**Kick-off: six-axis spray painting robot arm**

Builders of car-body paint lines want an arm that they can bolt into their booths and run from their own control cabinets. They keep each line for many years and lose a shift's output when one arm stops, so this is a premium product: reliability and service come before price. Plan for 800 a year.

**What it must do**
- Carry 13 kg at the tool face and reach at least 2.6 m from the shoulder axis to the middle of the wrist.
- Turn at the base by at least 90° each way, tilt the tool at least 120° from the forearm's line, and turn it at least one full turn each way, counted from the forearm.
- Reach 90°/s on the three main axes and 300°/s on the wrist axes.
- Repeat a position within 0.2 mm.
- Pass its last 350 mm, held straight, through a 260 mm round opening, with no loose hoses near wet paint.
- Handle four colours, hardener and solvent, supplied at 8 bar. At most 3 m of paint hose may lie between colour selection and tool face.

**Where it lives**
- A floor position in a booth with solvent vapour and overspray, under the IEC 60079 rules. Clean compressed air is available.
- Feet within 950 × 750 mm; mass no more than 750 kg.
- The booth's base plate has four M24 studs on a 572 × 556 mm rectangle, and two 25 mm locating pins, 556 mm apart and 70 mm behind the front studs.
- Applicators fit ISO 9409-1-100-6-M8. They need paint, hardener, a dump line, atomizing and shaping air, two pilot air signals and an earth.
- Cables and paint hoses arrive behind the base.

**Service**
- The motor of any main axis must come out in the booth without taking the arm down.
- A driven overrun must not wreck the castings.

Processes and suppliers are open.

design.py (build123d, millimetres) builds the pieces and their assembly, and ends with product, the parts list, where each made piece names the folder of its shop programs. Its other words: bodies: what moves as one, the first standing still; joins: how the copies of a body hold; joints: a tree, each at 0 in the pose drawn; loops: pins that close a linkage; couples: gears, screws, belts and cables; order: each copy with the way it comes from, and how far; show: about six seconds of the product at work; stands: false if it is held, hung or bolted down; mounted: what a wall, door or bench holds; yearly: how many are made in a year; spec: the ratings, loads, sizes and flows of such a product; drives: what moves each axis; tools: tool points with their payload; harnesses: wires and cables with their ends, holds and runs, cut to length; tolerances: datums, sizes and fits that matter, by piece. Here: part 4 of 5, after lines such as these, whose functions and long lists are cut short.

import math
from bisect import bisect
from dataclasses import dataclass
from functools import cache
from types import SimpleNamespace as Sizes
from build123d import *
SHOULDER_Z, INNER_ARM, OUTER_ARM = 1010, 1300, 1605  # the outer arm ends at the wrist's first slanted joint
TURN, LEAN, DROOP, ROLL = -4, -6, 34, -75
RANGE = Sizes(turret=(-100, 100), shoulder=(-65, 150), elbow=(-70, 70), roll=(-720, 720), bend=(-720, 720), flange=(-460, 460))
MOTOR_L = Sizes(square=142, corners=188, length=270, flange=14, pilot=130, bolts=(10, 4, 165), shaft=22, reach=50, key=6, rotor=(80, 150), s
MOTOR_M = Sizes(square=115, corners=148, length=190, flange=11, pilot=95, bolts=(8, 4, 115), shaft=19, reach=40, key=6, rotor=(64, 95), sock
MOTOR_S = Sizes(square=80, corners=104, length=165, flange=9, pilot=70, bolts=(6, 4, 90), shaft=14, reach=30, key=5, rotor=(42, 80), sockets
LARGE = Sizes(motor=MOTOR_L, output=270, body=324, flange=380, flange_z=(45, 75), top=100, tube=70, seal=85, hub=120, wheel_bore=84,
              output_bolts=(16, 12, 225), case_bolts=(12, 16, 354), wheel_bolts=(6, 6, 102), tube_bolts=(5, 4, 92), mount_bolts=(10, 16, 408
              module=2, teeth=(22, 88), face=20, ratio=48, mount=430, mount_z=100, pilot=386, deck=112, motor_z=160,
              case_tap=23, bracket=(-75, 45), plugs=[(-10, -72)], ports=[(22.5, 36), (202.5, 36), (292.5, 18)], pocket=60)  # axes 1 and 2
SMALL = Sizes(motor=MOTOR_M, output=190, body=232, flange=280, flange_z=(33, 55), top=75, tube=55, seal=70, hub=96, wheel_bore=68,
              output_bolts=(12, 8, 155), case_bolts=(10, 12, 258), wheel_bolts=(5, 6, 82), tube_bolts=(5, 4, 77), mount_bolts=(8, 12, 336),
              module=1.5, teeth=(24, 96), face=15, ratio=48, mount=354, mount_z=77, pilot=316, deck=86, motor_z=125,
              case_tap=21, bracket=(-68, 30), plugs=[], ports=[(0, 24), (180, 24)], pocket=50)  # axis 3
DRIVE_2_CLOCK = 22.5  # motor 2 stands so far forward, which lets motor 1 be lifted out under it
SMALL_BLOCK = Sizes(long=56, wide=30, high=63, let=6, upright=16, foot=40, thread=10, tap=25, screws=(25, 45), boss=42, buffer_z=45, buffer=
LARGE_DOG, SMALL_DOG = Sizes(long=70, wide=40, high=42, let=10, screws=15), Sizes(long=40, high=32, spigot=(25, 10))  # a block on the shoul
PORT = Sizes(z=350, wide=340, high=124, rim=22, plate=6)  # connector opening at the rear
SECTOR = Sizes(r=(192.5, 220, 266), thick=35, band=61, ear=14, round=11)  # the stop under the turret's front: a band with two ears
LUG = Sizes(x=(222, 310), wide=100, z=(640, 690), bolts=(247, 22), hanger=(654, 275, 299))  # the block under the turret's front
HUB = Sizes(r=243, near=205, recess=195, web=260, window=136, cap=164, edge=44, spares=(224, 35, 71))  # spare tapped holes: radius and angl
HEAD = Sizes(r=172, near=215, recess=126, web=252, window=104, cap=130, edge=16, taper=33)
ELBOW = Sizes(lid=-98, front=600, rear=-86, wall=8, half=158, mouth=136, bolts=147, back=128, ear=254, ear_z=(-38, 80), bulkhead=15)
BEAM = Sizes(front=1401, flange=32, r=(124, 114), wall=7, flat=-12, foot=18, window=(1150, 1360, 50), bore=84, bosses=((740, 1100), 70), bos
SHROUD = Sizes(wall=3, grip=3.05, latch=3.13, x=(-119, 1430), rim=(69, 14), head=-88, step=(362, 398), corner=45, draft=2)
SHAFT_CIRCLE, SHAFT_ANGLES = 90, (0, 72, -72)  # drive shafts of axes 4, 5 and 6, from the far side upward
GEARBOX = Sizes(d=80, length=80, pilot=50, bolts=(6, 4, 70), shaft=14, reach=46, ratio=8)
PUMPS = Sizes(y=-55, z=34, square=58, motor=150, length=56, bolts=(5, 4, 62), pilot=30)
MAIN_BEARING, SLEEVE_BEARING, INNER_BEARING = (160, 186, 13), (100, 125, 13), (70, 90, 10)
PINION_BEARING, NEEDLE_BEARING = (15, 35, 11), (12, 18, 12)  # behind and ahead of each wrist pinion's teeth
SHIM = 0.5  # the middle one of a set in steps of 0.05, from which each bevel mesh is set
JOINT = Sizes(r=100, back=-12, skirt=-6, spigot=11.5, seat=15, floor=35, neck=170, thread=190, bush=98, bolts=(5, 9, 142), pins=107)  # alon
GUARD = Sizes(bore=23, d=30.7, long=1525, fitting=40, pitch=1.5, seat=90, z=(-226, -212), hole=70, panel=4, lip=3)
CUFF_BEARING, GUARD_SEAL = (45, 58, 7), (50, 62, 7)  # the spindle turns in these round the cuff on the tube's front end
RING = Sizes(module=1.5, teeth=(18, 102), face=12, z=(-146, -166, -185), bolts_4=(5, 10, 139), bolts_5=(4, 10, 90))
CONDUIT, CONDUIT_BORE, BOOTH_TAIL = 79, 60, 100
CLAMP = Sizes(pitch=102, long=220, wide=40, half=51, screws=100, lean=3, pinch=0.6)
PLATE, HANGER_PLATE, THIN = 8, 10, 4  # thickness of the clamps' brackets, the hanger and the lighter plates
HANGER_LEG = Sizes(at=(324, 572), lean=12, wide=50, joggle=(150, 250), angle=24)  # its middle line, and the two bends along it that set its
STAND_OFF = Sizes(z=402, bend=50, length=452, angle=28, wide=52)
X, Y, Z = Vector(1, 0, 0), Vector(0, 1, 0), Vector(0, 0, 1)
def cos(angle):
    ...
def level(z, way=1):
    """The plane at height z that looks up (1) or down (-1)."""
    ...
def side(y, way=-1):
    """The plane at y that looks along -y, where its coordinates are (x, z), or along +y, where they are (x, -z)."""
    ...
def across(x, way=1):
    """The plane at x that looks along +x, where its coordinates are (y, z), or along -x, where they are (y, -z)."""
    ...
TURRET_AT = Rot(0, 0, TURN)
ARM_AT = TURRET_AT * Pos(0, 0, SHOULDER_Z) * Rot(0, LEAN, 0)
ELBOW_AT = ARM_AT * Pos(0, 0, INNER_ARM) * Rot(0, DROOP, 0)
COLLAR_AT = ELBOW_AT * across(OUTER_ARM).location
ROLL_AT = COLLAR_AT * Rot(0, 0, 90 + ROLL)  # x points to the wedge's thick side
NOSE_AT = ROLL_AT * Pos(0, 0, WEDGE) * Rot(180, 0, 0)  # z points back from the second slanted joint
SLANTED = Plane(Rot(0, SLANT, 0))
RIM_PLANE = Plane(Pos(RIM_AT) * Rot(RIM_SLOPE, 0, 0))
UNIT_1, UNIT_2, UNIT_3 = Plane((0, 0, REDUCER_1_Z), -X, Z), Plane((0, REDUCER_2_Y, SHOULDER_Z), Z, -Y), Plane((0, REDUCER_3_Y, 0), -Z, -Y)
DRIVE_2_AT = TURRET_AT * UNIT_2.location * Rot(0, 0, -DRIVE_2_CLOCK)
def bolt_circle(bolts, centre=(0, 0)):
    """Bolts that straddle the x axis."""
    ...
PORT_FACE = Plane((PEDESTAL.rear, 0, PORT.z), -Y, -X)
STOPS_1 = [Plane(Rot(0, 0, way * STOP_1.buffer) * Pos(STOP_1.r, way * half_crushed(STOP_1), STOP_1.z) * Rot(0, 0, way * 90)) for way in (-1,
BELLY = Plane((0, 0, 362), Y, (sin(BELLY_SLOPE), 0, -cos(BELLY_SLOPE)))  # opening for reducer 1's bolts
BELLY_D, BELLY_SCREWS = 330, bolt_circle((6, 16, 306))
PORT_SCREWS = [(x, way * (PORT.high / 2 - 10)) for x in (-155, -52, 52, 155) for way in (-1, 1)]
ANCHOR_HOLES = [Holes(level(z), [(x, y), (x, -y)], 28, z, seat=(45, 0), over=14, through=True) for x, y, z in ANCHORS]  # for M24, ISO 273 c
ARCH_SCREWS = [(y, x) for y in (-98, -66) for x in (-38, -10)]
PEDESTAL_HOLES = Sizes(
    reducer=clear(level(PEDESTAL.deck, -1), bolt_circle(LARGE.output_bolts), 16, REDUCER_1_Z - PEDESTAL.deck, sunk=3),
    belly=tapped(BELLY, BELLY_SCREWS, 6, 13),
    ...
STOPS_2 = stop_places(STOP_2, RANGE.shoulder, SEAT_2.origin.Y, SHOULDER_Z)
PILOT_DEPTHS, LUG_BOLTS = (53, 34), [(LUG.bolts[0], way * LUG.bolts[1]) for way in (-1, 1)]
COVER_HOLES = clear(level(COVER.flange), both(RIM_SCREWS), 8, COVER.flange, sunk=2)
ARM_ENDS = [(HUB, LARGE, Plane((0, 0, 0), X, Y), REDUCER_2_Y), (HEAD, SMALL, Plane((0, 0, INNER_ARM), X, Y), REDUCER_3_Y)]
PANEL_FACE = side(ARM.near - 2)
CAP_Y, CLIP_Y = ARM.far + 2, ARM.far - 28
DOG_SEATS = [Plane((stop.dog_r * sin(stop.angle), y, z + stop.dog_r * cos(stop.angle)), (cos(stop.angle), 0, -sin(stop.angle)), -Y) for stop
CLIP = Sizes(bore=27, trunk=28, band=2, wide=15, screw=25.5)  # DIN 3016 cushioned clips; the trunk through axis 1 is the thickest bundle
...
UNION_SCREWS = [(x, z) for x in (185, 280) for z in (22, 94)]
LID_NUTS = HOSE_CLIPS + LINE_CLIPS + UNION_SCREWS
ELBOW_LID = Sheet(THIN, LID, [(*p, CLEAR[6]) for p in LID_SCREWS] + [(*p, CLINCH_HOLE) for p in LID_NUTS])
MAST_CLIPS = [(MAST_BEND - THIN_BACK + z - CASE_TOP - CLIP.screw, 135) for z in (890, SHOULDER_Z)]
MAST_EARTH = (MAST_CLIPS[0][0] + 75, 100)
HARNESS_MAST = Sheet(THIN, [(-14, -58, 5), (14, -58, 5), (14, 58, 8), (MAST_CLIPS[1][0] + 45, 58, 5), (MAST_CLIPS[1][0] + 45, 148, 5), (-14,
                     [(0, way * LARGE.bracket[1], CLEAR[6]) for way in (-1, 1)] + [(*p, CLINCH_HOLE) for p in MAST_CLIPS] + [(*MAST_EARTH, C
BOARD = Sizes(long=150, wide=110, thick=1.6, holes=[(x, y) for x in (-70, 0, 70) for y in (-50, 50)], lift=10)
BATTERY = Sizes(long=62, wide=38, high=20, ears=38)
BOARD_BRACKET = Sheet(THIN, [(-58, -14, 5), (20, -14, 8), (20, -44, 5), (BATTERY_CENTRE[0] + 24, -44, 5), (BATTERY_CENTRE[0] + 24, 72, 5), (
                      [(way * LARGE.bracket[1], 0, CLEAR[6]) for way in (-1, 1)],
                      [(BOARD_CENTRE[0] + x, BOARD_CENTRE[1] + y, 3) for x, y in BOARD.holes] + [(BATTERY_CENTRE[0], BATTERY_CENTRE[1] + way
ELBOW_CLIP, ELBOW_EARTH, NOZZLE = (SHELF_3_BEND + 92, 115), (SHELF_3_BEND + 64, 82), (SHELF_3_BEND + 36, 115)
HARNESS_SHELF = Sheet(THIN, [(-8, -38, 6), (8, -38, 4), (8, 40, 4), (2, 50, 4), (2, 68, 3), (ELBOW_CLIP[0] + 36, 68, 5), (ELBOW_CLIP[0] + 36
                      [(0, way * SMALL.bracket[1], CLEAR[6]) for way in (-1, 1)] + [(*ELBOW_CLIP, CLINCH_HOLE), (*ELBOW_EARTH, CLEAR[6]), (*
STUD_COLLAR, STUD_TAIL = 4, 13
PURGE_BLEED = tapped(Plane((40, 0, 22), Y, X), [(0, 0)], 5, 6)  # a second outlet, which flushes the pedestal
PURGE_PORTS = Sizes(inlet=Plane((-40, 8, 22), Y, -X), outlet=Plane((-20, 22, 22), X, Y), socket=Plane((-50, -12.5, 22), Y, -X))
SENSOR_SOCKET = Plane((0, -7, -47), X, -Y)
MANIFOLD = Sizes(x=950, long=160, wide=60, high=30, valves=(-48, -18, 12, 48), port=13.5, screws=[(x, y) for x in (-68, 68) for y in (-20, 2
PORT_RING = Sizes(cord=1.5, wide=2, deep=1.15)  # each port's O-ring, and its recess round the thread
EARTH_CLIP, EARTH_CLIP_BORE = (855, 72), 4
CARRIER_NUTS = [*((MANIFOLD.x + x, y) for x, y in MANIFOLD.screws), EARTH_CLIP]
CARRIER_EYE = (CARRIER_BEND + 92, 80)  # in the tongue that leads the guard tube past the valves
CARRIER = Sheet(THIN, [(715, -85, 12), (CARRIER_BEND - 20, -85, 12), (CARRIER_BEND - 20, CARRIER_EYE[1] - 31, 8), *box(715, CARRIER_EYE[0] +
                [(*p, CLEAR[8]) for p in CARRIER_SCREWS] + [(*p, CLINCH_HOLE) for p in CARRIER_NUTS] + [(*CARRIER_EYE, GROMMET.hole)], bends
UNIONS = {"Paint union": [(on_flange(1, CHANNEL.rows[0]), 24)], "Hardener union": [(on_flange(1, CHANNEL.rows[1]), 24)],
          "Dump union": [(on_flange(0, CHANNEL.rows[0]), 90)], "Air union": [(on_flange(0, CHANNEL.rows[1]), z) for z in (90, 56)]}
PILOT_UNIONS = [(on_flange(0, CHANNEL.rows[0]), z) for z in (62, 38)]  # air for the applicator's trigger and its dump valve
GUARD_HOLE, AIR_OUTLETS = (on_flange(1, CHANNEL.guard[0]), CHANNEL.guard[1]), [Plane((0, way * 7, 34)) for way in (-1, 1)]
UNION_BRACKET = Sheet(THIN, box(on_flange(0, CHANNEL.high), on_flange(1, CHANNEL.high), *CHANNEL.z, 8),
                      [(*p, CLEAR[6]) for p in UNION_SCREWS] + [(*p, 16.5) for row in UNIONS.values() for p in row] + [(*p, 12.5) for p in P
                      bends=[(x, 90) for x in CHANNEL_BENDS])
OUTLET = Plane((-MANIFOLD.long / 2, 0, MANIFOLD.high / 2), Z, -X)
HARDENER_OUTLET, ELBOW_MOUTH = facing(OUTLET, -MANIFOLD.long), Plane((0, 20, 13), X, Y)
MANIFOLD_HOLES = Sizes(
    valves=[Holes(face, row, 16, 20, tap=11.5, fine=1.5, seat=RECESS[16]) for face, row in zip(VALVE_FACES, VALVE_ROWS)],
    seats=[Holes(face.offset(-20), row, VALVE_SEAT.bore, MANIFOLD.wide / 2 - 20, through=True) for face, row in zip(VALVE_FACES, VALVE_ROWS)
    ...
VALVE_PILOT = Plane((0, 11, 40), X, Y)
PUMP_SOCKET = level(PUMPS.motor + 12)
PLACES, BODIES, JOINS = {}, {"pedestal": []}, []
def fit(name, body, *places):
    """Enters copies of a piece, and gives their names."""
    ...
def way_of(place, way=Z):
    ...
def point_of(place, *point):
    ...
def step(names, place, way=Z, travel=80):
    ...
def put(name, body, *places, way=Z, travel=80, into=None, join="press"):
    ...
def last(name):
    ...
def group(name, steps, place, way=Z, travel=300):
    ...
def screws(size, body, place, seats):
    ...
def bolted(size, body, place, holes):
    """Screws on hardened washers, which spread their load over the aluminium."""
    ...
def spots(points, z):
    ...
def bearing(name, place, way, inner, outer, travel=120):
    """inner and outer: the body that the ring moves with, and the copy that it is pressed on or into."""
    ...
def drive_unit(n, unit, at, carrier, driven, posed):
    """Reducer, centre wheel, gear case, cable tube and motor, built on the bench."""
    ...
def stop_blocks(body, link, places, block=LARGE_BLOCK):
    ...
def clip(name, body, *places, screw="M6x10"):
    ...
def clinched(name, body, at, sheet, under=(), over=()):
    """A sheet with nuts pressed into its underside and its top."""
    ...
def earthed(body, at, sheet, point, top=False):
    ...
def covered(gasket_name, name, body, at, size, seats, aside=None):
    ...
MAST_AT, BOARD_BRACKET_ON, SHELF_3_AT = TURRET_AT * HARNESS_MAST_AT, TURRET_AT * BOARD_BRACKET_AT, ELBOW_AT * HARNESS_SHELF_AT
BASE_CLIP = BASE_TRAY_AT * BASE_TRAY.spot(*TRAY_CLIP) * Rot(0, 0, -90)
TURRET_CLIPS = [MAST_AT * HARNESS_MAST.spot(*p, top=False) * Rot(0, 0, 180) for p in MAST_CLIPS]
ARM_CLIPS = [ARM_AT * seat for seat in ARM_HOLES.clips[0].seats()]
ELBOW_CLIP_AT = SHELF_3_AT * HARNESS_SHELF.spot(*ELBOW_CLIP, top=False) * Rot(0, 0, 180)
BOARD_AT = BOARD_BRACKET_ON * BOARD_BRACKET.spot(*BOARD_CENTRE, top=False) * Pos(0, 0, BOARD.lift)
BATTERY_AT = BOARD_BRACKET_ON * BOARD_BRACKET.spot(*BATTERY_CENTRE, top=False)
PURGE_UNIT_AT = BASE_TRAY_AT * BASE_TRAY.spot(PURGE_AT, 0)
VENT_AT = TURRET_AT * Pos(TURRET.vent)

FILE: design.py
WRIST_MOTOR_AT = [ELBOW_AT * at.offset(GEARBOX.length).location for at in GEARBOX_AT]
BULKHEAD_AT = ELBOW_AT * across(ELBOW.front).location
PUMP_AT = [BULKHEAD_AT * Pos(*p, ELBOW.bulkhead) for p in PUMP_CENTRES]
PUMP_MOTOR_AT = [BULKHEAD_AT * Pos(*p) * Rot(180, 0, 0) for p in PUMP_CENTRES]
LID_AT, CARRIER_AT = ELBOW_AT * LID_FACE.location, ELBOW_AT * side(BEAM.boss_y).location
MANIFOLD_AT = CARRIER_AT * Pos(MANIFOLD.x, 0, THIN)
VALVES_AT = [[MANIFOLD_AT * seat for seat in row.seats(PORT_RING.deep)] for row in MANIFOLD_HOLES.valves]
HOSE_CLIPS_AT, LINE_CLIPS_AT = ([LID_AT * at * Rot(0, 0, 90) for at in spots(clips, THIN)] for clips in (HOSE_CLIPS, LINE_CLIPS))
UNION_BRACKET_AT = LID_AT * Pos(0, 0, THIN) * UNION_BRACKET.leg(1).inverse()
# The five twin clamps, from the pedestal's arch to the top of the inner arm; each stands with its -z side on its bracket
CLAMPS = [(body, at * Pos(0, 0, CLAMP.half)) for body, at in (
    ("pedestal", ARCH_BRACKET_AT * ARCH_BRACKET.spot(*ARCH_BRACKET.taps[1][:2], top=False)),
    ("turret", HANGER_AT * HANGER.spot(*HANGER.taps[1][:2], top=False) * Rot(0, 0, HANGER_LEG.lean)),
    ("turret", SHELF_AT * SHELF.spot(0, 0, top=False)),
    ("inner arm", ARM_AT * STAND_OFF_AT * STAND_OFF_BAR.spot(STAND_OFF.length, 0) * Rot(0, 0, 90)),
    ("inner arm", ARM_AT * ARM_PLATE_AT * ARM_PLATE.spot(*ARM_PLATE.taps[1][:2]) * Rot(0, 0, ARM_CLAMP.skew)))]
ANCHOR_NAMES = ("Rear anchor screw", "Front anchor screw")


def board_unit():
    return [
        put("Board bracket", "turret", BOARD_BRACKET_ON),
        put("Board spacer", "turret", *(BOARD_AT * at for at in spots(BOARD.holes, -BOARD.lift))),
        put("Measurement board", "turret", BOARD_AT),
        screws("M3x6", "turret", BOARD_AT, spots(BOARD.holes, BOARD.thick)),
        put("Backup battery", "turret", BATTERY_AT),
        screws("M3x6", "turret", BATTERY_AT, spots([(0, -BATTERY.ears), (0, BATTERY.ears)], 2)),
    ]


def build_turret():
    unit_1, unit_2 = TURRET_AT * UNIT_1.location, DRIVE_2_AT
    return [
        put("Pedestal", "pedestal", Location()),
        *(put(name, "pedestal", *holes.seats()) for name, holes in zip(ANCHOR_NAMES, ANCHOR_HOLES)),
        *stop_blocks("pedestal", Location(), STOPS_1),
        *group("turret", [
            *drive_unit(1, LARGE, unit_1, "turret", "pedestal", -TURN),
            *group("harness mast", [*clinched("Harness mast", "turret", MAST_AT, HARNESS_MAST, over=MAST_CLIPS), *clip("Trunk clip", "turret", TURRET_CLIPS[0]),
                                    *clip("Harness clip", "turret", TURRET_CLIPS[1]), *earthed("turret", MAST_AT, HARNESS_MAST, MAST_EARTH)], unit_1),
            *group("board", board_unit(), unit_1, travel=350),
            screws("M6x16", "turret", BOARD_BRACKET_ON, spots(BOARD_BRACKET.holes, THIN)),
            put(f"O-ring {LARGE.pilot}", "turret", unit_1 * Pos(0, 0, LARGE.mount_z + 1.15), travel=400),
            put("Turret", "turret", TURRET_AT, travel=400),
            screws("M10x45", "turret", unit_1, [seat for seat in case_holes(LARGE).mounts[0].seats() if -seat.position.X < SECTOR.r[1] * cos(SECTOR.band)]),
            put("Stop sector", "turret", TURRET_AT * SECTOR_FACE.location),
            screws("M10x80", "turret", TURRET_AT * SECTOR_FACE.location, SECTOR_HOLES),
        ], unit_1),
        screws("M16x55", "pedestal", Location(), PEDESTAL_HOLES.reducer),
        put("Turret lug", "turret", TURRET_AT, way=X, travel=150),
        screws("M12x70", "turret", TURRET_AT * level(LUG.z[0], -1).location, spots(LUG_BOLTS, 0)),
        *group("drive 2", [*drive_unit(2, LARGE, unit_2, "turret", "inner arm", DRIVE_2_CLOCK - LEAN), put(f"O-ring {LARGE.pilot}", "turret", unit_2 * Pos(0, 0, LARGE.mount_z + 1.15), travel=400)], unit_2, -Z, 450),
        screws("M10x45", "turret", unit_2, case_holes(LARGE).mounts[0]),
        *stop_blocks("turret", TURRET_AT, STOPS_2),
        put("Relief valve", "turret", VENT_AT),
        put("Silencer", "turret", VENT_AT * Plane((0, -17, 34), X, -Y).location, travel=20),
    ]


def build_arms():
    unit_3, dogs = ELBOW_AT * UNIT_3.location, [ARM_AT * seat.location for seat in DOG_SEATS]
    return [
        *group("inner arm", [
            put("Inner arm", "inner arm", ARM_AT),
            put("Shoulder dog", "inner arm", dogs[0]),
            screws("M16x50", "inner arm", dogs[0], DOG_HOLES),
            put("Elbow dog", "inner arm", dogs[1]),
            screws("M12x70", "inner arm", dogs[1], [Pos(0, 0, SMALL_DOG.high)]),
            put("Earth stud", "inner arm", ARM_AT * ARM_HOLES.earth[0].seats()[0]),
            put("Plug M12", "inner arm", ARM_AT * ARM_HOLES.plug[0].seats()[0]),
            *clip("Harness clip", "inner arm", *ARM_CLIPS, screw="M6x12"),
        ], ARM_AT, Y),
        *bolted("M16x55", "inner arm", ARM_AT, ARM_HOLES.reducers[0]),  # tightened to 80 kN
        *group("elbow", [
            *drive_unit(3, SMALL, unit_3, "outer arm", "inner arm", DROOP),
            put(f"O-ring {SMALL.pilot}", "outer arm", unit_3 * Pos(0, 0, SMALL.mount_z + 1.15), travel=300),
            put("Elbow housing", "outer arm", ELBOW_AT, way=-Y, travel=300),
            screws("M8x35", "outer arm", unit_3, case_holes(SMALL).mounts[0]),
            screws("M8x35", "outer arm", ELBOW_AT, ELBOW_HOLES.free),
            *stop_blocks("outer arm", ELBOW_AT, STOPS_3, SMALL_BLOCK),
            {"group": "harness shelf", "steps": [*clinched("Harness shelf", "outer arm", SHELF_3_AT, HARNESS_SHELF, over=[ELBOW_CLIP]), *clip("Harness clip", "outer arm", ELBOW_CLIP_AT),
                                                 *earthed("outer arm", SHELF_3_AT, HARNESS_SHELF, ELBOW_EARTH),
                                                 put("Purge nozzle", "outer arm", SHELF_3_AT * HARNESS_SHELF.spot(*NOZZLE)),
                                                 put("Nozzle nut", "outer arm", SHELF_3_AT * HARNESS_SHELF.spot(*NOZZLE, top=False), travel=20)]},
            {"put": ["@harness shelf"], "path": [way_of(ELBOW_AT, v) for v in (Y * -10, X * 40, Y * -260)]},
            screws("M6x12", "outer arm", SHELF_3_AT, spots(HARNESS_SHELF.holes[:2], THIN)),
        ], ELBOW_AT, -Y),
        *bolted("M12x40", "inner arm", ARM_AT, ARM_HOLES.reducers[1]),  # tightened to 55 kN
    ]


def pinion_at(k):
    """In mesh with its ring gear, at the tooth that turns the drive shaft's set screws toward the beam's window."""
    turn, pitch = meshed(RING.teeth, SHAFT_ANGLES[k], 90 + ROLL), 360 / RING.teeth[0]
    return COLLAR_AT * Pos(*SHAFTS[k]) * turn * Rot(0, 0, pitch * round((0.9 * SHAFT_ANGLES[k] - turn.orientation.Z) / pitch))


def hub_places(k):
    return pinion_at(k) * Pos(0, 0, HUB_Z[0]), pinion_at(k) * level(HUB_Z[1], -1).location


def hub_screws(end, travel):
    return [put("Set screw M5x6", f"shaft {k + 4}", hub_places(k)[end] * HUB_SCREW.seats(0.49)[0], travel=travel) for k in range(3)]


def wrist_motor(k):
    at, shaft, rotor = ELBOW_AT * GEARBOX_AT[k].location, f"shaft {k + 4}", f"rotor {k + 4}"
    output = pinion_at(k) * level(ELBOW.front - OUTER_ARM, -1).location
    steps = [
        step(fit("Gearbox case", "outer arm", at) + fit("Gearbox output", shaft, output) + fit("Gearbox input", rotor, at), at),
        *group(f"motor {k + 4}", [
            step(fit("Wrist motor stator", "outer arm", WRIST_MOTOR_AT[k]) + fit("Wrist motor rotor", rotor, WRIST_MOTOR_AT[k]), at),
            put("Key 5x22", rotor, WRIST_MOTOR_AT[k] * WRIST_MOTOR_KEY, travel=20, into="Wrist motor rotor"),
        ], at, travel=60),
        screws("M6x20", "outer arm", WRIST_MOTOR_AT[k], spots(bolt_circle(MOTOR_S.bolts), MOTOR_S.flange)),
        put("Key 5x22", shaft, output * OUTPUT_KEY, travel=20, into="Gearbox output"),
    ]
    return group(f"wrist motor {k + 4}", steps, at)


def drive_shaft(k):
    at, shaft = pinion_at(k), f"shaft {k + 4}"
    return group(f"drive shaft {k + 4}", [
        put("Shaft tube", shaft, at * Pos(0, 0, HUB_Z[0] + 30)),
        *(put("Shaft hub", shaft, place, way=-Z, into="Shaft tube", join="weld") for place in hub_places(k)),
    ], at)


def pinion_unit(k):
    at, shaft, name = pinion_at(k), f"shaft {k + 4}", WRIST_PINIONS[k]
    return group(f"pinion unit {k + 4}", [
        put(name, shaft, at),
        bearing("Pinion bearing", at * Pos(0, 0, PINION_BEARING_Z), -Z, (shaft, f"{name}-1"), ("outer arm", None)),
        put("Circlip", shaft, at * Pos(0, 0, PINION_BEARING_Z - 1.05), way=-Z, into=name, join="snap"),
        put("Key 5x22", shaft, at * PINION_KEY, travel=20, into=name),
    ], at, travel=120)


WRIST_PINIONS, RING_GEARS = ("Roll pinion", "Bend pinion", "Flange pinion"), ("Roll gear", "Bend gear", "Flange gear")

def build_outer_arm():
    arm = "outer arm"
    return [
        *(put(name, arm, ELBOW_AT * at, into="Elbow housing") for name, at in zip(("Dowel 8x40", "Diamond pin"), ELBOW_HOLES.pins.seats(-12))),
        *group("bulkhead", [
            put("Bulkhead", arm, BULKHEAD_AT),
            put("Earth stud", arm, BULKHEAD_AT * Pos(*BULKHEAD_EARTH[0]) * Rot(180, 0, 0), travel=20),
            put("Earth stud", arm, BULKHEAD_AT * BULKHEAD_HOLES.earth.seats()[1], travel=20),
            *(s for k in range(3) for s in wrist_motor(k)),
            screws("M6x16", arm, BULKHEAD_AT, BULKHEAD_HOLES.gearbox_screws),
            put("Pump motor", arm, *PUMP_MOTOR_AT, travel=300),
            screws("M5x20", arm, BULKHEAD_AT, BULKHEAD_HOLES.motor_screws),
            put("Metering pump", arm, *PUMP_AT),
            screws("M5x65", arm, BULKHEAD_AT, BULKHEAD_HOLES.pump_screws.seats(PUMPS.length)),
        ], BULKHEAD_AT),
        screws("M8x30", arm, BULKHEAD_AT, spots(BULKHEAD_BOLTS, ELBOW.bulkhead)),
        *(s for k in range(3) for s in drive_shaft(k)),
        *hub_screws(0, 20),
        put("Arm beam", arm, ELBOW_AT, way=X, travel=800),
        *(screws("M8x45", arm, BULKHEAD_AT, [seat]) for seat in spots(BEAM_BOLTS, ELBOW.bulkhead + BEAM.foot)),
        *(s for k in range(3) for s in pinion_unit(k)),
        *hub_screws(1, 140),
        *group("guard bush", [put("Guard bush", arm, COLLAR_AT, into="Arm beam"), put("Guard membrane", arm, COLLAR_AT * Pos(0, 0, GUARD.z[0]), way=-Z, travel=20, into="Guard bush", join="snap")], COLLAR_AT, travel=120),
        put("Dowel 6x20", arm, *(ELBOW_AT * at for at in BEAM_HOLES.collar_pins.seats(-10)), into="Arm beam"),
        *group("collar", [
            put("Wrist collar", arm, COLLAR_AT),
            put("Needle bearing", arm, *(COLLAR_AT * at for at in spots(SHAFTS, NEEDLE_Z)), way=-Z, into="Wrist collar"),
            put("Grease nipple", arm, COLLAR_AT * COLLAR_HOLES.grease.seats()[0], travel=20),
        ], COLLAR_AT, travel=120),
        screws("M8x55", arm, COLLAR_AT, COLLAR_HOLES.screws),
    ]


def pinned(name, body, at, holes, hub):
    """Dowels that are pressed through a hub and its tube, as far as the liner."""
    return [put(name, body, at * h.face.offset(PIN_TIP - h.face.origin.dot(h.face.z_dir)).location, travel=50, into=hub) for h in holes]


def spigot_fittings(body, at, seat):
    """Nut, seal, bearing and tie gear on the slanted spigot of the wrist's root or nose."""
    return [
        *group(f"{body} nut", [put("Joint nut", "wrist wedge", at), put("Wrist seal", "wrist wedge", at * Pos(0, 0, 2 - SEAL[2]), into="Joint nut")], at),
        bearing("Main bearing", at * Pos(0, 0, SPIGOT_SHOULDER), Z, (body, last(seat)), ("wrist wedge", None)),
        put("Dowel 5x10", body, at * Pos(*TIE_PIN[0], JOINT.spigot - 5.5), into=seat),
        put("Tie shim", body, at * Pos(0, 0, JOINT.seat)),
        put("Tie gear", body, at),
        screws("M5x20", body, at, TIE_GEAR_HOLES[0]),
    ]


def idler(n, bush, at, turn):
    """A double bevel gear with its bearings, in the bush that is pressed into the wedge."""
    body, turned_at = f"idler {n}", at * Rot(0, 0, turn)
    head = turned_at * Rot(180, 0, 0)
    return [put("Bush shim", "wrist wedge", at * Pos(0, 0, BUSH_SEAT), way=-Z)] + group(body, [
        put(bush, "wrist wedge", at, into="Wrist wedge"),
        *(bearing("Inner bearing", at * Pos(0, 0, z), Z, (body, f"Idler-{n}"), ("wrist wedge", f"{bush}-1")) for z in IDLER_BEARINGS_Z),
        put("Idler", body, head),
        put("Idler crown", body, turned_at),
        *pinned("Dowel 4x10", body, turned_at, CROWN_HOLES, "Idler crown"),
        put("Idler liner", body, head, into="Idler"),
    ], at, -Z)


def build_wrist():
    root, wedge, nose, tool, outer, inner = "wrist root", "wrist wedge", "wrist nose", "tool flange", "outer sleeve", "inner sleeve"
    near, far, spindle = ROLL_AT * SLANTED.location, NOSE_AT * SLANTED.location, NOSE_AT * Rot(0, 0, SPINDLE_PHASE)

    def along(z):
        return ROLL_AT * Pos(0, 0, z)

    return [
        *group(root, [
            put("Wrist root", root, ROLL_AT),
            *group("bearing cap", [put("Bearing cap", "outer arm", COLLAR_AT * Pos(0, 0, NECK_Z)), put("Wrist seal", "outer arm", along(NECK_Z), way=-Z, into="Bearing cap")], ROLL_AT, -Z),
            bearing("Main bearing", along(ROOT_Z), -Z, (root, "Wrist root-1"), ("outer arm", None)),
            bearing("Sleeve bearing", along(SLEEVE_BEARINGS_Z[1]), -Z, (outer, "Outer sleeve-1"), (root, "Wrist root-1")),
            put("Outer sleeve", outer, ROLL_AT, travel=260),
            put("Sleeve spacer", root, along(SLEEVE_BEARINGS_Z[0] + SLEEVE_BEARING[2]), way=-Z),
            bearing("Sleeve bearing", along(SLEEVE_BEARINGS_Z[0]), -Z, (outer, "Outer sleeve-1"), (root, "Wrist root-1")),
            put("Roll shim", root, along(SLEEVE_SHIM_Z), way=-Z),
            put("Bend shim", outer, along(SLEEVE_SHIM_Z), way=-Z),
            put("Clamp ring", root, along(CLAMP_RING_Z), way=-Z),
            put("Roll gear", root, ROLL_AT, way=-Z),
            screws("M5x40", root, ROLL_AT, RING_HOLES[0][0]),
            put("Bend gear", outer, ROLL_AT, way=-Z),
            screws("M4x20", outer, ROLL_AT, RING_HOLES[1][0]),
            put("Bearing shim", outer, along(INNER_BEARINGS_Z[0] - SHIM), travel=220),
            *group(inner, [
                put("Inner sleeve", inner, ROLL_AT),
                bearing("Inner bearing", along(INNER_BEARINGS_Z[1]), -Z, (inner, "Inner sleeve-1"), (outer, "Outer sleeve-1"), 220),
                put("Inner spacer", outer, along(INNER_BEARINGS_Z[0] + INNER_BEARING[2]), way=-Z, travel=220),
                bearing("Inner bearing", along(INNER_BEARINGS_Z[0]), -Z, (inner, "Inner sleeve-1"), (outer, "Outer sleeve-1")),
            ], ROLL_AT),
            put("Gear spacer", inner, along(FLANGE_WEB), way=-Z, travel=100),
            put("Flange gear", "flange gear", ROLL_AT, way=-Z),
            *pinned("Dowel 5x10", "flange gear", ROLL_AT, RING_HOLES[2], "Flange gear"),
            put("Sleeve liner", inner, ROLL_AT, travel=300, into="Inner sleeve"),
            *spigot_fittings(root, near, "Wrist root"),
        ], ROLL_AT),
        screws("M5x16", "outer arm", COLLAR_AT * Pos(0, 0, NECK_Z), CAP_HOLES),
        *group(wedge, [
            put("Wrist wedge", wedge, ROLL_AT),
            put("Dowel 4x12", wedge, *(ROLL_AT * at for at in WEDGE_HOLES.pins[0].seats(-6)), into="Wrist wedge"),
            *idler(1, "Wedge gear", near, SPINDLE_PHASE),
            *idler(2, "Idler bush", far, 0),
            screws("M4x20", wedge, far, IDLER_BUSH_HOLES),
            put("Grease nipple", wedge, ROLL_AT * WEDGE_HOLES.grease[0].seats()[0], travel=20),
            put("Plug M10", wedge, ROLL_AT * WEDGE_SIDE.location, travel=20),
        ], near),
        *group(nose, [
            put("Wrist nose", nose, NOSE_AT),
            put("Bearing shim", nose, NOSE_AT * Pos(0, 0, NOSE_SHOULDER[1]), travel=120),
            *group("spindle", [
                put("Tool spindle", tool, spindle),
                bearing("Inner bearing", NOSE_AT * Pos(0, 0, NOSE_BEARINGS_Z[1]), -Z, (tool, "Tool spindle-1"), (nose, "Wrist nose-1")),
            ], NOSE_AT, travel=200),
            put("Spindle spacer", tool, NOSE_AT * Pos(0, 0, NOSE_SHOULDER[0] - SHIM), way=-Z),
            put("Bearing shim", nose, NOSE_AT * Pos(0, 0, NOSE_SHOULDER[0] - SHIM), way=-Z),
            bearing("Inner bearing", NOSE_AT * Pos(0, 0, NOSE_BEARINGS_Z[0]), -Z, (tool, "Tool spindle-1"), (nose, "Wrist nose-1")),
            put("Nose seal", nose, NOSE_AT * Pos(0, 0, DOME.end), way=-Z, into="Wrist nose"),
            put("Tool flange", tool, NOSE_AT, way=-Z),
            *pinned("Dowel 5x10", tool, NOSE_AT, FLANGE_HOLES.locks, "Tool flange"),
            put("Spindle liner", tool, spindle, travel=200, into="Tool spindle"),
            *spigot_fittings(nose, far, "Wrist nose"),
        ], far, -Z),
        *(put("Nut lock screw", wedge, ROLL_AT * holes.seats(-0.2)[0], travel=20) for holes in WEDGE_HOLES.locks),
        *group("cuff", [
            put("Guard cuff", tool, NOSE_AT),
            bearing("Cuff bearing", NOSE_AT * Pos(0, 0, CUFF_Z[1]), Z, (tool, "Guard cuff-1"), (tool, "Tool spindle-1")),
            put("Guard fitting", tool, NOSE_AT * Pos(0, 0, CUFF_Z[2])),
        ], NOSE_AT, -Z, 100),
        put("Guard seal", tool, NOSE_AT * Pos(0, 0, SEAL_SEAT_Z[1] - GUARD_SEAL[2]), way=-Z, into="Tool spindle"),
    ]


def close_housings():
    base, arm = "pedestal", "inner arm"
    outside = PORT_PLATE_AT * Pos(0, 0, PORT.plate)
    return [
        put("Port gasket", base, PORT_FACE.location),
        *group("connector plate", [
            put("Connector plate", base, PORT_PLATE_AT),
            *(put(f"Socket M{size}", base, *(outside * at for at in spots(SOCKETS[size], 0))) for size in SOCKETS),
            put("Air inlet", base, outside * Pos(*AIR_INLET)),
            *earthed(base, PORT_PLATE_AT, PORT_PLATE, EARTH_STUD),
            *earthed(base, PORT_PLATE_AT, PORT_PLATE, BOND_STUD, top=True),
            *group("base tray", clinched("Base tray", base, BASE_TRAY_AT, BASE_TRAY, TRAY_NUTS, TRAY_FOOT), BASE_TRAY_AT, travel=80),
            screws("M6x16", base, outside, spots(TRAY_SCREWS, 0)),
            put("Purge unit", base, PURGE_UNIT_AT),
            screws("M6x12", base, PURGE_UNIT_AT, spots([(-48, 0), (48, 0)], 4)),
            put("Bleed nozzle", base, PURGE_UNIT_AT * PURGE_BLEED.seats()[0], travel=20),
            *clip("Trunk clip", base, BASE_CLIP),
        ], outside, travel=320),
        screws("M6x20", base, outside, spots(PORT_SCREWS, 0)),
        put("Earth stud", base, *PEDESTAL_HOLES.earth.seats(), travel=30),  # the first is for the booth's earth lead alone
        *covered("Belly gasket", "Belly plate", base, BELLY.location, "M6x16", spots(BELLY_SCREWS, THIN)),
        *covered("Cover gasket", "Turret cover", "turret", TURRET_AT * RIM_PLANE.location, "M8x20 A2", COVER_HOLES),
        *covered("Shoulder gasket", "Shoulder cap", arm, ARM_AT * ARM_ENDS[0][2].offset(CAP_Y).location, "M6x20", cap_holes(HUB)),
        *covered("Elbow gasket", "Elbow cap", arm, ARM_AT * ARM_ENDS[1][2].offset(CAP_Y).location, "M6x20", cap_holes(HEAD)),
        *covered("Panel gasket", "Arm panel", arm, ARM_AT * PANEL_FACE.location, "M6x20", PANEL_HOLES, aside=(0, -150, 0)),
        put("Lid gasket", "outer arm", LID_AT),
        *group("elbow lid", clinched("Elbow lid", "outer arm", LID_AT, ELBOW_LID, LID_NUTS), LID_AT, travel=200),
        screws("M6x12", "outer arm", LID_AT, spots(LID_SCREWS, THIN)),  # tightened to 5 kN
    ]


def through_wall(name, lock_nut, at, sheet, points, top=True):
    """Fittings in a sheet of the outer arm, with their lock nuts behind it."""
    return [put(piece, "outer arm", *(at * sheet.spot(*p, face) * Rot(0, 0, turn) for p in points), travel=30) for piece, face, turn in ((name, top, 0), (lock_nut, not top, 30))]


def fit_paint_equipment():
    arm = "outer arm"
    return [
        *group("carrier plate", clinched("Carrier plate", arm, CARRIER_AT, CARRIER, CARRIER_NUTS), CARRIER_AT, travel=200),
        screws("M8x16", arm, CARRIER_AT, spots(CARRIER_SCREWS, THIN)),
        put("Guard grommet", arm, CARRIER_AT * CARRIER.spot(*CARRIER_EYE) * Pos(0, 0, -THIN), travel=20, into="Carrier plate", join="snap"),
        *group("union bracket", [
            put("Union bracket", arm, UNION_BRACKET_AT),
            *(s for name, row in UNIONS.items() for s in through_wall(name, "Union nut", UNION_BRACKET_AT, UNION_BRACKET, row)),
            *through_wall("Pilot union", "Pilot union nut", UNION_BRACKET_AT, UNION_BRACKET, PILOT_UNIONS),
            *through_wall("Guard fitting", "Guard nut", UNION_BRACKET_AT, UNION_BRACKET, [GUARD_HOLE], top=False),
        ], LID_AT, travel=120),
        screws("M6x12", arm, LID_AT, spots(UNION_SCREWS, 2 * THIN)),
        *group("colour changer", [
            put("Colour manifold", arm, MANIFOLD_AT),
            put("Earth stud", arm, MANIFOLD_AT * MANIFOLD_HOLES.earth[0].seats()[0], travel=20),
            *(put(f"O-ring {ports.d}", arm, *(MANIFOLD_AT * at for at in ports.seats(PORT_RING.deep / 2)), travel=20)
              for ports in (*MANIFOLD_HOLES.valves, *MANIFOLD_HOLES.supplies, *MANIFOLD_HOLES.outlet, *MANIFOLD_HOLES.end)),
            *(put("Colour valve", arm, *row) for row in VALVES_AT),
            put("Hose fitting", arm, *(MANIFOLD_AT * at for at in MANIFOLD_HOLES.supplies[0].seats(PORT_RING.deep))),
            put("Paint regulator", arm, MANIFOLD_AT * OUTLET.location),
            put("Elbow fitting", arm, MANIFOLD_AT * HARDENER_OUTLET.location),
        ], MANIFOLD_AT),
        screws("M6x40", arm, MANIFOLD_AT, MANIFOLD_HOLES.screws[0]),
        *clip("Hose clip", arm, *HOSE_CLIPS_AT),
        *clip("Line clip", arm, *LINE_CLIPS_AT),
        *clip("Earth clip", arm, CARRIER_AT * Pos(*EARTH_CLIP, THIN) * Rot(0, 0, -90)),
    ]


def twin_clamp(body, at, strapped=False):
    row = [(x, 0) for x in CLAMP_SCREWS]
    steps = [put("Clamp half", body, at * Rot(180, 0, 0), way=-Z, travel=20), put("Clamp half", body, at, travel=60), put("Clamp sleeve", body, *(at * spot for spot in spots(row, -CLAMP.half)), travel=110)]
    if not strapped:
        return [*steps, screws("M8x110", body, at, spots(row, CLAMP.half))]
    return [*steps, step(fit("Clamp strap", body, at * Pos(0, 0, CLAMP.half) * CLAMP_STRAP.leg(1).inverse()), at), screws("M8x120", body, at, spots(row, CLAMP.half + CLAMP_STRAP.t)),
            put("Lock nut", body, *(at * spot * Rot(180, 0, 0) for spot in spots(row, -CLAMP.half - PLATE)), travel=20)]


def fit_hose_package():
    base, arm = "pedestal", "inner arm"
    steps = [
        *group("arch clamp", [put("Arch bracket", base, ARCH_BRACKET_AT), *twin_clamp(*CLAMPS[0])], Location(), -X),
        screws("M8x20", base, ARCH_BRACKET_AT, spots(ARCH_SCREWS, PLATE)),
        *group("hanger", [
            put("Hanger", "turret", HANGER_AT),
            put("Strut", "turret", STRUT_AT, into="Hanger", join="weld"),
            put("Clamp shelf", "turret", SHELF_AT, way=-X, into="Strut", join="weld"),
        ], TURRET_AT, X),
        screws("M10x25 A2", "turret", HANGER_AT, spots(HANGER.holes, HANGER.t)),
    ]
    steps += group("elbow bracket", [put("Elbow bracket", "outer arm", ELBOW_BRACKET_AT), *through_wall("Conduit fitting", "Conduit nut", ELBOW_BRACKET_AT, ELBOW_BRACKET, ENTRY_HOLES)], ELBOW_BRACKET_AT, travel=80)
    steps.append(screws("M8x16", "outer arm", ELBOW_AT, ELBOW_HOLES.bracket.seats(THIN)))
    for name, sheet, at in (("Stand-off bar", STAND_OFF_BAR, ARM_AT * STAND_OFF_AT), ("Arm clamp plate", ARM_PLATE, ARM_AT * ARM_PLATE_AT)):
        steps += [put(name, arm, at), screws("M10x25", arm, at, spots(sheet.holes, PLATE))]
    return steps + [s for clamp in CLAMPS[1:] for s in twin_clamp(*clamp, strapped=clamp is CLAMPS[3])]


def latch_cover():
    steps = [put("Process cover", "outer arm", ELBOW_AT, way=-Y, travel=320)]
    for top, bottom in LATCH_SEATS:
        under = ELBOW_AT * bottom.offset(SHROUD.latch).location
        steps += [put("Latch", "outer arm", ELBOW_AT * top.offset(SHROUD.latch).location), put("Cover washer", "outer arm", under), screws("M8x20", "outer arm", under, [Pos(0, 0, 2)])]
    return steps


ORDER = [*build_turret(), *build_arms(), *build_outer_arm(), *build_wrist(), *close_housings(), *fit_paint_equipment(), *fit_hose_package(), *latch_cover()]


# ================================================================ joints and drives
def hinge(name, on, moves, place, way=Z, ends=None, posed=0):
    return {"name": name, "type": "hinge", "on": on, "moves": moves, "at": point_of(place, 0, 0, 0), "axis": way_of(place, way), **({"range": [end - posed for end in ends]} if ends else {})}


def couple(follows, drive, ratio, follower, driver, **more):
    return {"follows": follows, "drive": drive, "ratio": ratio, "between": [follower, driver], **more}


AGAINST_ROLL = (RANGE.flange[0] - RANGE.roll[1] + ROLL, RANGE.flange[1] - RANGE.roll[0] + ROLL)  # how far axis 6's train turns in the wrist that rolls round it
ARM_STILL = {"after": {"turret": 0, "shoulder": 0, "elbow": 0}}
JOINTS = [
    hinge("turret", "pedestal", "turret", UNIT_1.offset(50).location, Z, RANGE.turret, TURN),
    hinge("shoulder", "turret", "inner arm", TURRET_AT * UNIT_2.offset(50).location, -Z, RANGE.shoulder, LEAN),
    hinge("elbow", "inner arm", "outer arm", ELBOW_AT * UNIT_3.offset(40).location, -Z, RANGE.elbow, DROOP),
    hinge("roll", "outer arm", "wrist root", ROLL_AT * Pos(0, 0, NECK_Z - 6), Z, RANGE.roll, ROLL) | ARM_STILL,
    hinge("bend", "wrist root", "wrist wedge", ROLL_AT * SLANTED.offset(8).location, Z, RANGE.bend),
    hinge("counter bend", "wrist wedge", "wrist nose", NOSE_AT * SLANTED.offset(8).location, Z, RANGE.bend),
    hinge("flange", "outer arm", "flange gear", ROLL_AT * Pos(0, 0, GEAR_PIN_Z), Z, RANGE.flange) | ARM_STILL,
    hinge("outer sleeve", "wrist root", "outer sleeve", ROLL_AT * Pos(0, 0, -103), Z, RANGE.bend),
    # The inner sleeve runs in the outer one, and both idlers in the wedge; their turn is counted from the body that shares their axis
    hinge("inner sleeve", "wrist root", "inner sleeve", ROLL_AT * Pos(0, 0, -72), Z, AGAINST_ROLL) | ARM_STILL,
    hinge("idler 1", "wrist root", "idler 1", ROLL_AT * SLANTED.offset(32).location, Z, AGAINST_ROLL),
    hinge("idler 2", "wrist nose", "idler 2", NOSE_AT * SLANTED.offset(32).location, Z, AGAINST_ROLL),
    hinge("spindle", "wrist nose", "tool flange", NOSE_AT * Pos(0, 0, -48), -Z, AGAINST_ROLL),  # counted the same way round as the roll
]
# The flange gear sits on the inner sleeve and turns it by its cross dowels, so the sleeve turns in the wrist root by axis 6 less the roll
GEAR_DOWEL = ROLL_AT * INNER_SLEEVE_HOLES[0].face.offset(-2).location
LOOPS = [{"between": ["flange gear", "inner sleeve"], "at": point_of(GEAR_DOWEL, 0, 0, 0), "axis": way_of(GEAR_DOWEL)}]
COUPLES = [
    couple("counter bend", "bend", 1, "Tie gear-2", "Tie gear-1"),
    couple("outer sleeve", "bend", 1, "Outer sleeve-1", "Wedge gear-1"),
    couple("idler 1", "inner sleeve", 1, "Idler-1", "Inner sleeve-1"),
    couple("idler 2", "idler 1", -1, "Idler crown-2", "Idler crown-1"),
    couple("spindle", "idler 2", -1, "Tool spindle-1", "Idler-2"),
]
DRIVES = []  # rated: the motor's continuous torque through its gearing, less a fifth for losses, or the reducer's rating if that is lower
for n, (axis, body, at, unit, size, copy, rated, peak) in enumerate((
        ("turret", "turret", TURRET_AT * UNIT_1.location, LARGE, "Large", 1, 3650, 7800),
        ("shoulder", "turret", DRIVE_2_AT, LARGE, "Large", 2, 3650, 7800),
        ("elbow", "outer arm", ELBOW_AT * UNIT_3.location, SMALL, "Small", 1, 1400, 2900)), 1):
    JOINTS += [hinge(f"centre wheel {n}", body, f"centre wheel {n}", at * Pos(0, 0, unit.flange_z[1])), hinge(f"rotor {n}", body, f"rotor {n}", at * Pos(offset_of(unit), 0, unit.motor_z + 10))]
    COUPLES += [couple(f"centre wheel {n}", axis, unit.ratio, f"{size} reducer input-{copy}", f"{size} reducer output-{copy}", unit=True),
                couple(f"rotor {n}", f"centre wheel {n}", -unit.teeth[1] / unit.teeth[0], f"{size} motor pinion-{copy}", f"{size} centre wheel-{copy}")]
    DRIVES.append({"joint": axis, "by": [f"{size} motor stator-{copy}", f"{size} motor rotor-{copy}"], "rated": rated, "peak": peak, "speed": 100, "brake": True})
# Axis 6's drive limits its current to what the small bevel gears bear without end; they and their dowels also bear its brake's 145 N m
for k, (axis, gear, rated, speed, more) in enumerate((("roll", "roll", 90, 465, {}), ("bend", "outer sleeve", 90, 350, {"with": "roll"}), ("flange", "flange", 25, 535, {}))):
    shaft, rotor = f"shaft {k + 4}", f"rotor {k + 4}"
    JOINTS += [hinge(shaft, "outer arm", shaft, pinion_at(k) * Pos(0, 0, PINION_BEARING_Z + PINION_BEARING[2] / 2)), hinge(rotor, "outer arm", rotor, WRIST_MOTOR_AT[k] * Pos(0, 0, 10), -Z)]
    COUPLES += [couple(shaft, gear, -RING.teeth[1] / RING.teeth[0], f"{WRIST_PINIONS[k]}-1", f"{RING_GEARS[k]}-1"),
                couple(rotor, shaft, GEARBOX.ratio, f"Gearbox input-{k + 1}", f"Gearbox output-{k + 1}", unit=True)]
    DRIVES.append({"joint": axis, "by": [f"Wrist motor stator-{k + 1}", f"Wrist motor rotor-{k + 1}"], "rated": rated, "peak": 2.5 * rated, "speed": speed, "brake": True, **more})


# ================================================================ wiring and hoses
# The drives, brake outputs, stop buttons and contactors are in the cabinet; its cables end at the pedestal's connector plate.
#   400 V from six servo drives: axes 1 and 2, 10 A (25 A peak); axis 3, 5 A; axes 4 to 6, 2 A; each through one plug with its brake's 24 V, 1 A
#   48 V from two pump drives, 4 A, each through one plug with its feedback pair
#   24 V, 0.3 A and RS-422 to the measurement board, which feeds and reads the six resolvers and thermistors; 7.2 V from its battery
#   24 V, 0.1 A to the encapsulated purge valve
#   8 V, 0.01 A, intrinsically safe, to the flow and pressure switches at the purge's outlet; only when they have proved the purge do the drives and the board get power
LINK_PINS = ["+24V", "TXP", "RXP", "GND", "GND", "TXN", "RXN", "GND"]  # a core and the fourth after it are a twisted pair

RESOLVER_PINS = ["EXC", "SIN", "COS", "PTC", "GND", "VMID", "VMID", "RETURN"]
BOARD_PINS, SCREEN_PINS = (1, 2, 3, 4, 6, 7, 8, 9), (5, 10)  # of the board's plugs
CORE_COLOURS = ["white", "green", "grey", "blue", "brown", "yellow", "pink", "red"]  # DIN 47100


def resolver_net(pin, axis):
    """The six thermistors lie in series."""
    return {"EXC": "EXCA" if axis < 4 else "EXCB", "RETURN": f"PTC{axis + 1}" if axis < 6 else "GND", "GND": "GND", "VMID": "VMID"}.get(pin, f"{pin}{axis}")


def place_of(copy):
    name, number = copy.rsplit("-", 1)
    return PLACES[name][int(number) - 1]


def end(copy, by, mouth, **more):
    at = place_of(copy) * mouth.location
    return {"on": copy, "by": by, "at": point_of(at, 0, 0, 0), "out": way_of(at), **more}


def open_end(at, way, body):
    return {"by": "open", "at": point_of(at, 0, 0, 0), "out": way_of(at, way), "body": body}


def board_end(number):
    return {"board": "Measurement board-1", "ref": f"J{number}", "keyed": "marked sleeve and length"}


EARTH_STUDS = ["mast", "inner arm", "elbow", "bulkhead back", "bulkhead front", "plate inside", "plate outside", "booth", "pedestal", "manifold"]  # as they are put in


def earth_stud_on(place):
    return f"Earth stud-{EARTH_STUDS.index(place) + 1}"


def earth_end(place, way):
    copy = earth_stud_on(place)
    return {"on": copy, "by": "ring M6", "at": point_of(place_of(copy), 0, 0, STUD_COLLAR), "out": way, "row": way_of(place_of(copy))}


def held(copy, at):
    return {"by": copy, "at": point_of(at, 0, 0, 0), "along": way_of(at, Y)}


def clipped(copy, bore):
    return held(copy, place_of(copy) * clip_centre(bore))


def led(link, *points):
    return [point_of(link, *p) for p in points]


def cable(kind, d, start, stop, nets, colours, amps, first=1):
    return {"kind": kind, "d": d, "from": start, "to": stop, "cores": [[net, str(pin), str(pin), *rest] for pin, (net, *rest) in enumerate(zip(nets, colours, amps), first)]}


def signal_cable(plug, board, nets, amps):
    """Four pairs from an M12 plug to the board."""
    lead = cable(*SIGNAL_CABLE, plug, board, nets, CORE_COLOURS, [amps] * 8)
    return lead | {"cores": [[net, pin, str(other), *rest] for (net, pin, _, *rest), other in zip(lead["cores"], BOARD_PINS)]}


def hose(kind, d, start, stop):
    return {"kind": f"{kind} hose {d}x{d - 2}", "d": d, "from": start, "to": stop}


def power_wires(n, mm2, amps):
    return [[net if net == "PE" else f"{net}{n}", f"drive {n}.{pin}", f"motor {n}.{pin}", f"{mm2} mm2 {colour} flex 600 V", amps * (net != "PE")] for net, pin, colour in POWER_PINS]


# The 5+PE power insert of M23 and M17 plugs: its third position is the leading earth contact. Pins 4 and 5 take a brake, or a pump's feedback.
POWER_PINS = [("U", 1, "brown"), ("V", 2, "black"), ("PE", 3, "green-yellow"), ("W", 6, "grey")]
SIGNAL_CABLE, SENSOR_CABLE = ("4x2x0.14 screened twisted-pair robot cable", 5.8), ("4x0.25 screened blue robot cable", 5.2)
FEEDBACK_CABLE = ("2x0.25 screened twisted-pair robot cable of 110 ohm", 4.7)
# Each motor with its wires' mm2 and amps
MOTORS = [*((f"Large motor stator-{k}", MOTOR_L, (2.5, 10)) for k in (1, 2)), ("Small motor stator-1", MOTOR_M, (1.5, 5)), *((f"Wrist motor stator-{k}", MOTOR_S, (0.75, 2)) for k in (1, 2, 3))]
INNER_MOUTH, EARTH_WIRE = level(-18, -1), "4 mm2 green-yellow flex"


def resolver_lead(axis):
    copy, motor, _ = MOTORS[axis - 1]
    ends = {f"resolver {axis}": end(copy, "M12 8", motor_sockets(motor)[1][0], keyed="marked sleeve and length"), f"board {axis}": board_end(axis + 1)}
    return ends, signal_cable(f"resolver {axis}", f"board {axis}", [resolver_net(pin, axis) for pin in RESOLVER_PINS], 0.05)


def main_harness():
    """From the connector plate through the middle of axes 1, 2 and 3, where it twists between clips that are closed with each axis at mid-range.
    Power runs in single fine-stranded wires, which the castings screen, and every signal in a thin screened cable; all lie untied in a braided sleeve, and slide on each other.
    A loop in the pedestal lets the plate and its tray stand outside the port while the plugs are tightened."""
    up, ahead = way_of(TURRET_AT), way_of(ELBOW_AT, X)
    ends = {"link": end("Socket M12-1", "M12 8", INNER_MOUTH), "board 0": board_end(1),
            "earth 1": earth_end("plate inside", up), "earth 2": earth_end("mast", way_of(TURRET_AT, -Y)), "earth 3": earth_end("mast", up),
            "earth 4": earth_end("inner arm", way_of(ARM_AT, -Z)), "earth 5": earth_end("inner arm", way_of(ARM_AT)), "earth 6": earth_end("elbow", ahead),
            "earth 7": earth_end("elbow", way_of(ELBOW_AT, -Y)), "earth 8": earth_end("bulkhead back", way_of(ELBOW_AT))}
    wires = [["PE", f"earth {k}.1", f"earth {k + 1}.1", EARTH_WIRE] for k in (1, 3, 5, 7)]
    ends |= {"interlock": end("Socket M12-3", "M12 4", INNER_MOUTH, keyed="coded insert"), "sensor": end("Relief valve-1", "M8 4", SENSOR_SOCKET)}
    cables = [signal_cable("link", "board 0", LINK_PINS, 0.3), cable(*SENSOR_CABLE, "interlock", "sensor", ["FLOW1", "PRESSURE1", "FLOW2", "PRESSURE2"], ["brown", "white", "blue", "black"], [0.01] * 4)]
    for axis, (copy, motor, load) in enumerate(MOTORS, 1):
        mouth, size = motor_sockets(motor)[0]
        ends[f"drive {axis}"] = end(f"Socket M{size}-{(axis - 1) % 3 + 1}", f"M{size} 6", INNER_MOUTH, keyed="coded insert")
        ends[f"motor {axis}"] = end(copy, f"M{size} 6", mouth, keyed="coded insert")
        wires += power_wires(axis, *load)
        wires += [[net, f"drive {axis}.{pin}", f"motor {axis}.{pin}", f"0.5 mm2 {colour} flex 600 V", 1] for net, pin, colour in ((f"BRAKE{axis}", 4, "white"), ("BRAKE0V", 5, "blue"))]
        if axis > 2:
            plugs, lead = resolver_lead(axis)
            ends |= plugs
            cables.append(lead)
    for k in (1, 2):
        ends[f"drive {k + 6}"] = end(f"Socket M17-{k + 3}", "M17 6", INNER_MOUTH, keyed="coded insert")
        ends[f"motor {k + 6}"] = end(f"Pump motor-{k}", "M17 6", PUMP_SOCKET, keyed="coded insert")
        wires += power_wires(k + 6, 0.75, 4)
        cables.append(cable(*FEEDBACK_CABLE, f"drive {k + 6}", f"motor {k + 6}", [f"PUMP{k}P", f"PUMP{k}N"], ["white", "blue"], [0.2] * 2, first=4))
    ends["purge"] = end("Purge unit-1", "fitting", PURGE_PORTS.outlet)
    ends["nozzle"] = end("Purge nozzle-1", "fitting", level(18))  # the air flushes the castings from the far end
    cables.append(hose("PU", 8, "purge", "nozzle"))
    trunk = ["base", 1160, *led(Location(), (-260, 40, 370), (-150, 160, 410), (0, 165, 420), (70, 80, 415), (20, 10, 430), (0, 0, 490), (0, 0, 790)), *led(TURRET_AT, (0, -30, 865)), "mast 1", 225, *led(TURRET_AT, (0, -212, 950)), "mast 2",
             1232, *led(ARM_AT, (0, 80, 0), (0, 235, 0), (0, 300, 40), (0, 310, 150), (0, 295, 500)), "arm 1", 166, "arm 2",
             702, *led(ARM_AT, (0, 310, INNER_ARM - 150), (0, 300, INNER_ARM - 40)), *led(ELBOW_AT, (0, 231, 0), (0, 90, 0), (35, 10, 12)), "elbow"]
    branches = [[clip_name, length, *way, name] for clip_name, group in BRANCHES.items() for name, (length, *way) in group.items()]
    return {
        "name": "Main", "after": "@connector plate", "ends": ends, "cables": cables, "wires": wires,
        "holds": {name: clipped(f"Trunk clip-{k}", CLIP.trunk) for k, name in enumerate(("mast 1", "base"), 1)}
        | {name: clipped(f"Harness clip-{k}", CLIP.bore) for k, name in enumerate(("mast 2", "arm 1", "arm 2", "elbow"), 1)},
        "runs": [{"via": trunk, "cover": "braid"}, *({"via": run, "cover": "ties"} if run[-1].startswith(("drive", "motor")) else run for run in branches)],
    }


# From each clip to the plugs near it: free length, and where the fitter leads it
BRANCHES = {
    "base": {**{f"drive {k}": (length,) for k, length in enumerate((175, 190, 215, 190, 185, 190, 200, 220), 1)}, "link": (195,), "interlock": (195,), "purge": (155,), "earth 1": (260, [-480, -50, 350], [-560, -62, 352])},
    "mast 1": {"motor 1": (215, *led(TURRET_AT, (-45, -210, 930))), "motor 2": (535, *led(TURRET_AT, (-70, -235, 905), (-215, -190, 1020), (-195, -150, 1125))), "board 0": (240, *led(TURRET_AT, (60, -195, 850))),
               "earth 2": (135, *led(TURRET_AT, (12, -175, 917)))},
    "mast 2": {**{f"board {k}": (length, *led(TURRET_AT, (65, -205, 915 + 10 * k))) for k, length in enumerate((290, 280, 270, 260), 3)}, "earth 3": (150, *led(TURRET_AT, (10, -165, 975))),
               "sensor": (415, *led(TURRET_AT, (0, -85, 1030), (35, -60, 1062), (150, -40, 1120)))},
    "arm 1": {"earth 4": (100,)},
    "arm 2": {"earth 5": (100,)},
    "elbow": {**{f"motor {k}": (length,) for k, length in enumerate((228, 200, 235, 292, 300), 4)}, **{f"resolver {k}": (length,) for k, length in enumerate((230, 215, 240), 4)},
              "motor 3": (200, *led(ELBOW_AT, (200, -10, -20))), "resolver 3": (290, *led(ELBOW_AT, (215, -10, -50))), "nozzle": (220, *led(ELBOW_AT, (175, 5, 60), (150, 55, 104))),
              "earth 6": (135, *led(ELBOW_AT, (155, 12, 34))), "earth 7": (68, *led(ELBOW_AT, (86, 0, 38))), "earth 8": (515, *led(ELBOW_AT, (330, -45, 60), (540, -50, 105)))},
}


def short_leads():
    harnesses = []
    for axis, length, way in ((1, 480, [(-90, -250, 930), (70, -250, 860)]), (2, 660, [(-150, -190, 1140), (-60, -275, 1010), (100, -240, 880)])):
        ends, lead = resolver_lead(axis)
        harnesses.append({"name": f"Resolver {axis}", "after": "@connector plate", "ends": ends, "runs": [[f"resolver {axis}", length, *led(TURRET_AT, *way), f"board {axis}"]], "cables": [lead]})
    return harnesses + [
        {"name": "Battery", "after": "Backup battery-1", "ends": {"pack": end("Backup battery-1", "lead", Plane((-BATTERY.wide / 2, 0, BATTERY.high - 4), Y, -X)), "board": board_end(8)},
         "runs": [{"via": ["pack", 60, "board"], "cover": "twisted"}], "wires": [["BAT", "pack.1", "board.1", "AWG24 red", 0.1], ["GND", "pack.2", "board.2", "AWG24 black", 0.1]]},
        {"name": "Purge valve", "after": "Purge unit-1", "ends": {"plate": end("Socket M12-2", "M12 4", INNER_MOUTH), "unit": end("Purge unit-1", "M12 4", PURGE_PORTS.socket)},
         "runs": [["plate", 155, [-505, -62, 378], [-540, -105, 376], "unit"]], "cables": [cable("2x0.25 cable", 4.2, "plate", "unit", ["PURGE", "PURGE0V"], ["brown", "blue"], [0.1] * 2)]},
        {"name": "Plate's earth", "after": earth_stud_on("pedestal"), "ends": {"plate": earth_end("plate outside", [0, 0, -1]), "pedestal": earth_end("pedestal", [-1, 0, 0])},
         "runs": [["plate", 75, [-603, 130, 276], "pedestal"]], "wires": [["PE", "pedestal.1", "plate.1", EARTH_WIRE]]},
        {"name": "Purge air", "after": "Purge unit-1", "ends": {"plate": end("Air inlet-1", "fitting", level(-22, -1)), "unit": end("Purge unit-1", "fitting", PURGE_PORTS.inlet)},
         "runs": [["plate", 120, "unit"]], "cables": [hose("PU", 8, "plate", "unit")]},
    ]


# Each conduit's side of the five twin clamps; then, from clamp to clamp and on to its entry at the elbow, its free length and its way
CONDUITS = [
    ((1, 1, -1, 1, 1), [(925,), (1040, [535, -115, 152], [620, -300, 345], [520, -500, 560]), (1445, [-10, -575, 730], [-280, -560, 835], [-480, -500, 1080], [-470, -380, 1350]),
                         (740, [-325, 150, 1470], [-270, 240, 1690]),
                         (1190, *led(ELBOW_AT, (-116, 368, -323), (-293, 444, -279), (-453, 369, -246), (-465, 163, -201), (-333, -11, -153)))]),
    ((-1, -1, 1, -1, -1), [(925,), (895, [530, -105, 275], [575, -245, 465], [460, -405, 625]), (1320, [20, -470, 725], [-255, -460, 805], [-470, -410, 1020], [-460, -330, 1260]),
                           (850, [-303, 185, 1368], [-253, 316, 1610]),
                           (1420, *led(ELBOW_AT, (-111, 459, -322), (-298, 495, -222), (-462, 377, -133), (-484, 162, -66), (-355, -7, -23)))]),
]

# The applicator's lines: union, kind of hose, its size behind and ahead of the union, and the union's outlets
UNION_INLET, UNION_OUTLETS = level(-22, -1), [level(18)]
APPLICATOR_LINES = {
    "paint": ("Paint union-1", "PTFE", WRIST_LINE, WRIST_LINE, UNION_OUTLETS),
    "hardener": ("Hardener union-1", "PTFE", WRIST_LINE, PILOT_LINE, UNION_OUTLETS),
    "dump": ("Dump union-1", "PTFE", PAINT_LINE, WRIST_LINE, UNION_OUTLETS),
    **{name: (f"Air union-{k}", "PU", PAINT_LINE, WRIST_LINE, AIR_OUTLETS) for k, name in enumerate(("atomizing air", "shaping air"), 1)},
    **{name: (f"Pilot union-{k}", "PU", PILOT_LINE, PILOT_LINE, UNION_OUTLETS) for k, name in enumerate(("trigger", "dump pilot"), 1)},
}
THROUGH_LINES = [{}, {"dump": 282, "atomizing air": 286, "shaping air": 281, "trigger": 279, "dump pilot": 279}]  # straight from each conduit's entry, with their free length


def socketed(copy, size):
    return held(copy, place_of(copy) * size.socket.location * Pos(0, 0, size.long - 8) * Rot(90, 0, 0))


def conduit(k):
    """The outer one carries three colours and the hardener; the inner one a fourth colour, flushing air, solvent for both galleries, and the applicator's air, pilots
    and dump line. Each valve has its pilot air beside it. The booth's ring mains and pilot valves are coupled behind the pedestal."""
    sides, spans = CONDUITS[k]
    bores = [at * Pos(way * CLAMP.pitch / 2, 0, 0) for way, (_, at) in zip(sides, CLAMPS)]
    holds = {f"clamp {n}": held(f"Clamp half-{2 * n}", at) for n, at in enumerate(bores, 1)} | {"entry": socketed(f"Conduit fitting-{k + 1}", ENTRY_FITTING)}
    runs = [{"via": ["booth", *(item for span, hold in zip([(BOOTH_TAIL,), *spans], holds) for item in (*span, hold))], "cover": f"conduit {CONDUIT_BORE}"},
            {"via": ["entry", (252, 260)[k], "clip 1", 445.5, "clip 2"], "cover": "ties"}]
    holds |= {f"clip {n}": clipped(f"Hose clip-{2 * k + n}", HOSE_BUNDLE) for n in (1, 2)}
    ends, hoses = {"booth": open_end(Pos(-BOOTH_TAIL, 0, 0) * Pos(bores[0].position), X, "pedestal")}, []
    for n, x in enumerate(MANIFOLD.valves, 1):
        ends |= {f"supply {n}": end(f"Hose fitting-{4 * k + n}", "fitting", level(18)), f"pilot {n}": end(f"Colour valve-{4 * k + n}", "fitting", VALVE_PILOT)}
        hoses += [hose("PTFE", PAINT_LINE, "booth", f"supply {n}"), hose("PU", PILOT_LINE, "booth", f"pilot {n}")]
        runs += [["clip 2", 459 + x, f"supply {n}"], ["clip 2", (454, 464)[k] + x, *led(ELBOW_AT, (MANIFOLD.x + x - 50, -108, (2 * k - 1) * (56 + 4 * n))), f"pilot {n}"]]
    for name, length in THROUGH_LINES[k].items():
        union, kind, d, *_ = APPLICATOR_LINES[name]
        ends[name] = end(union, "fitting", UNION_INLET)
        hoses.append(hose(kind, d, "booth", name))
        runs.append(["entry", length, name])
    return {"name": ("Outer conduit", "Inner conduit")[k], "after": last("Screw M8x110"), "ends": ends, "holds": holds, "runs": runs, "cables": hoses}
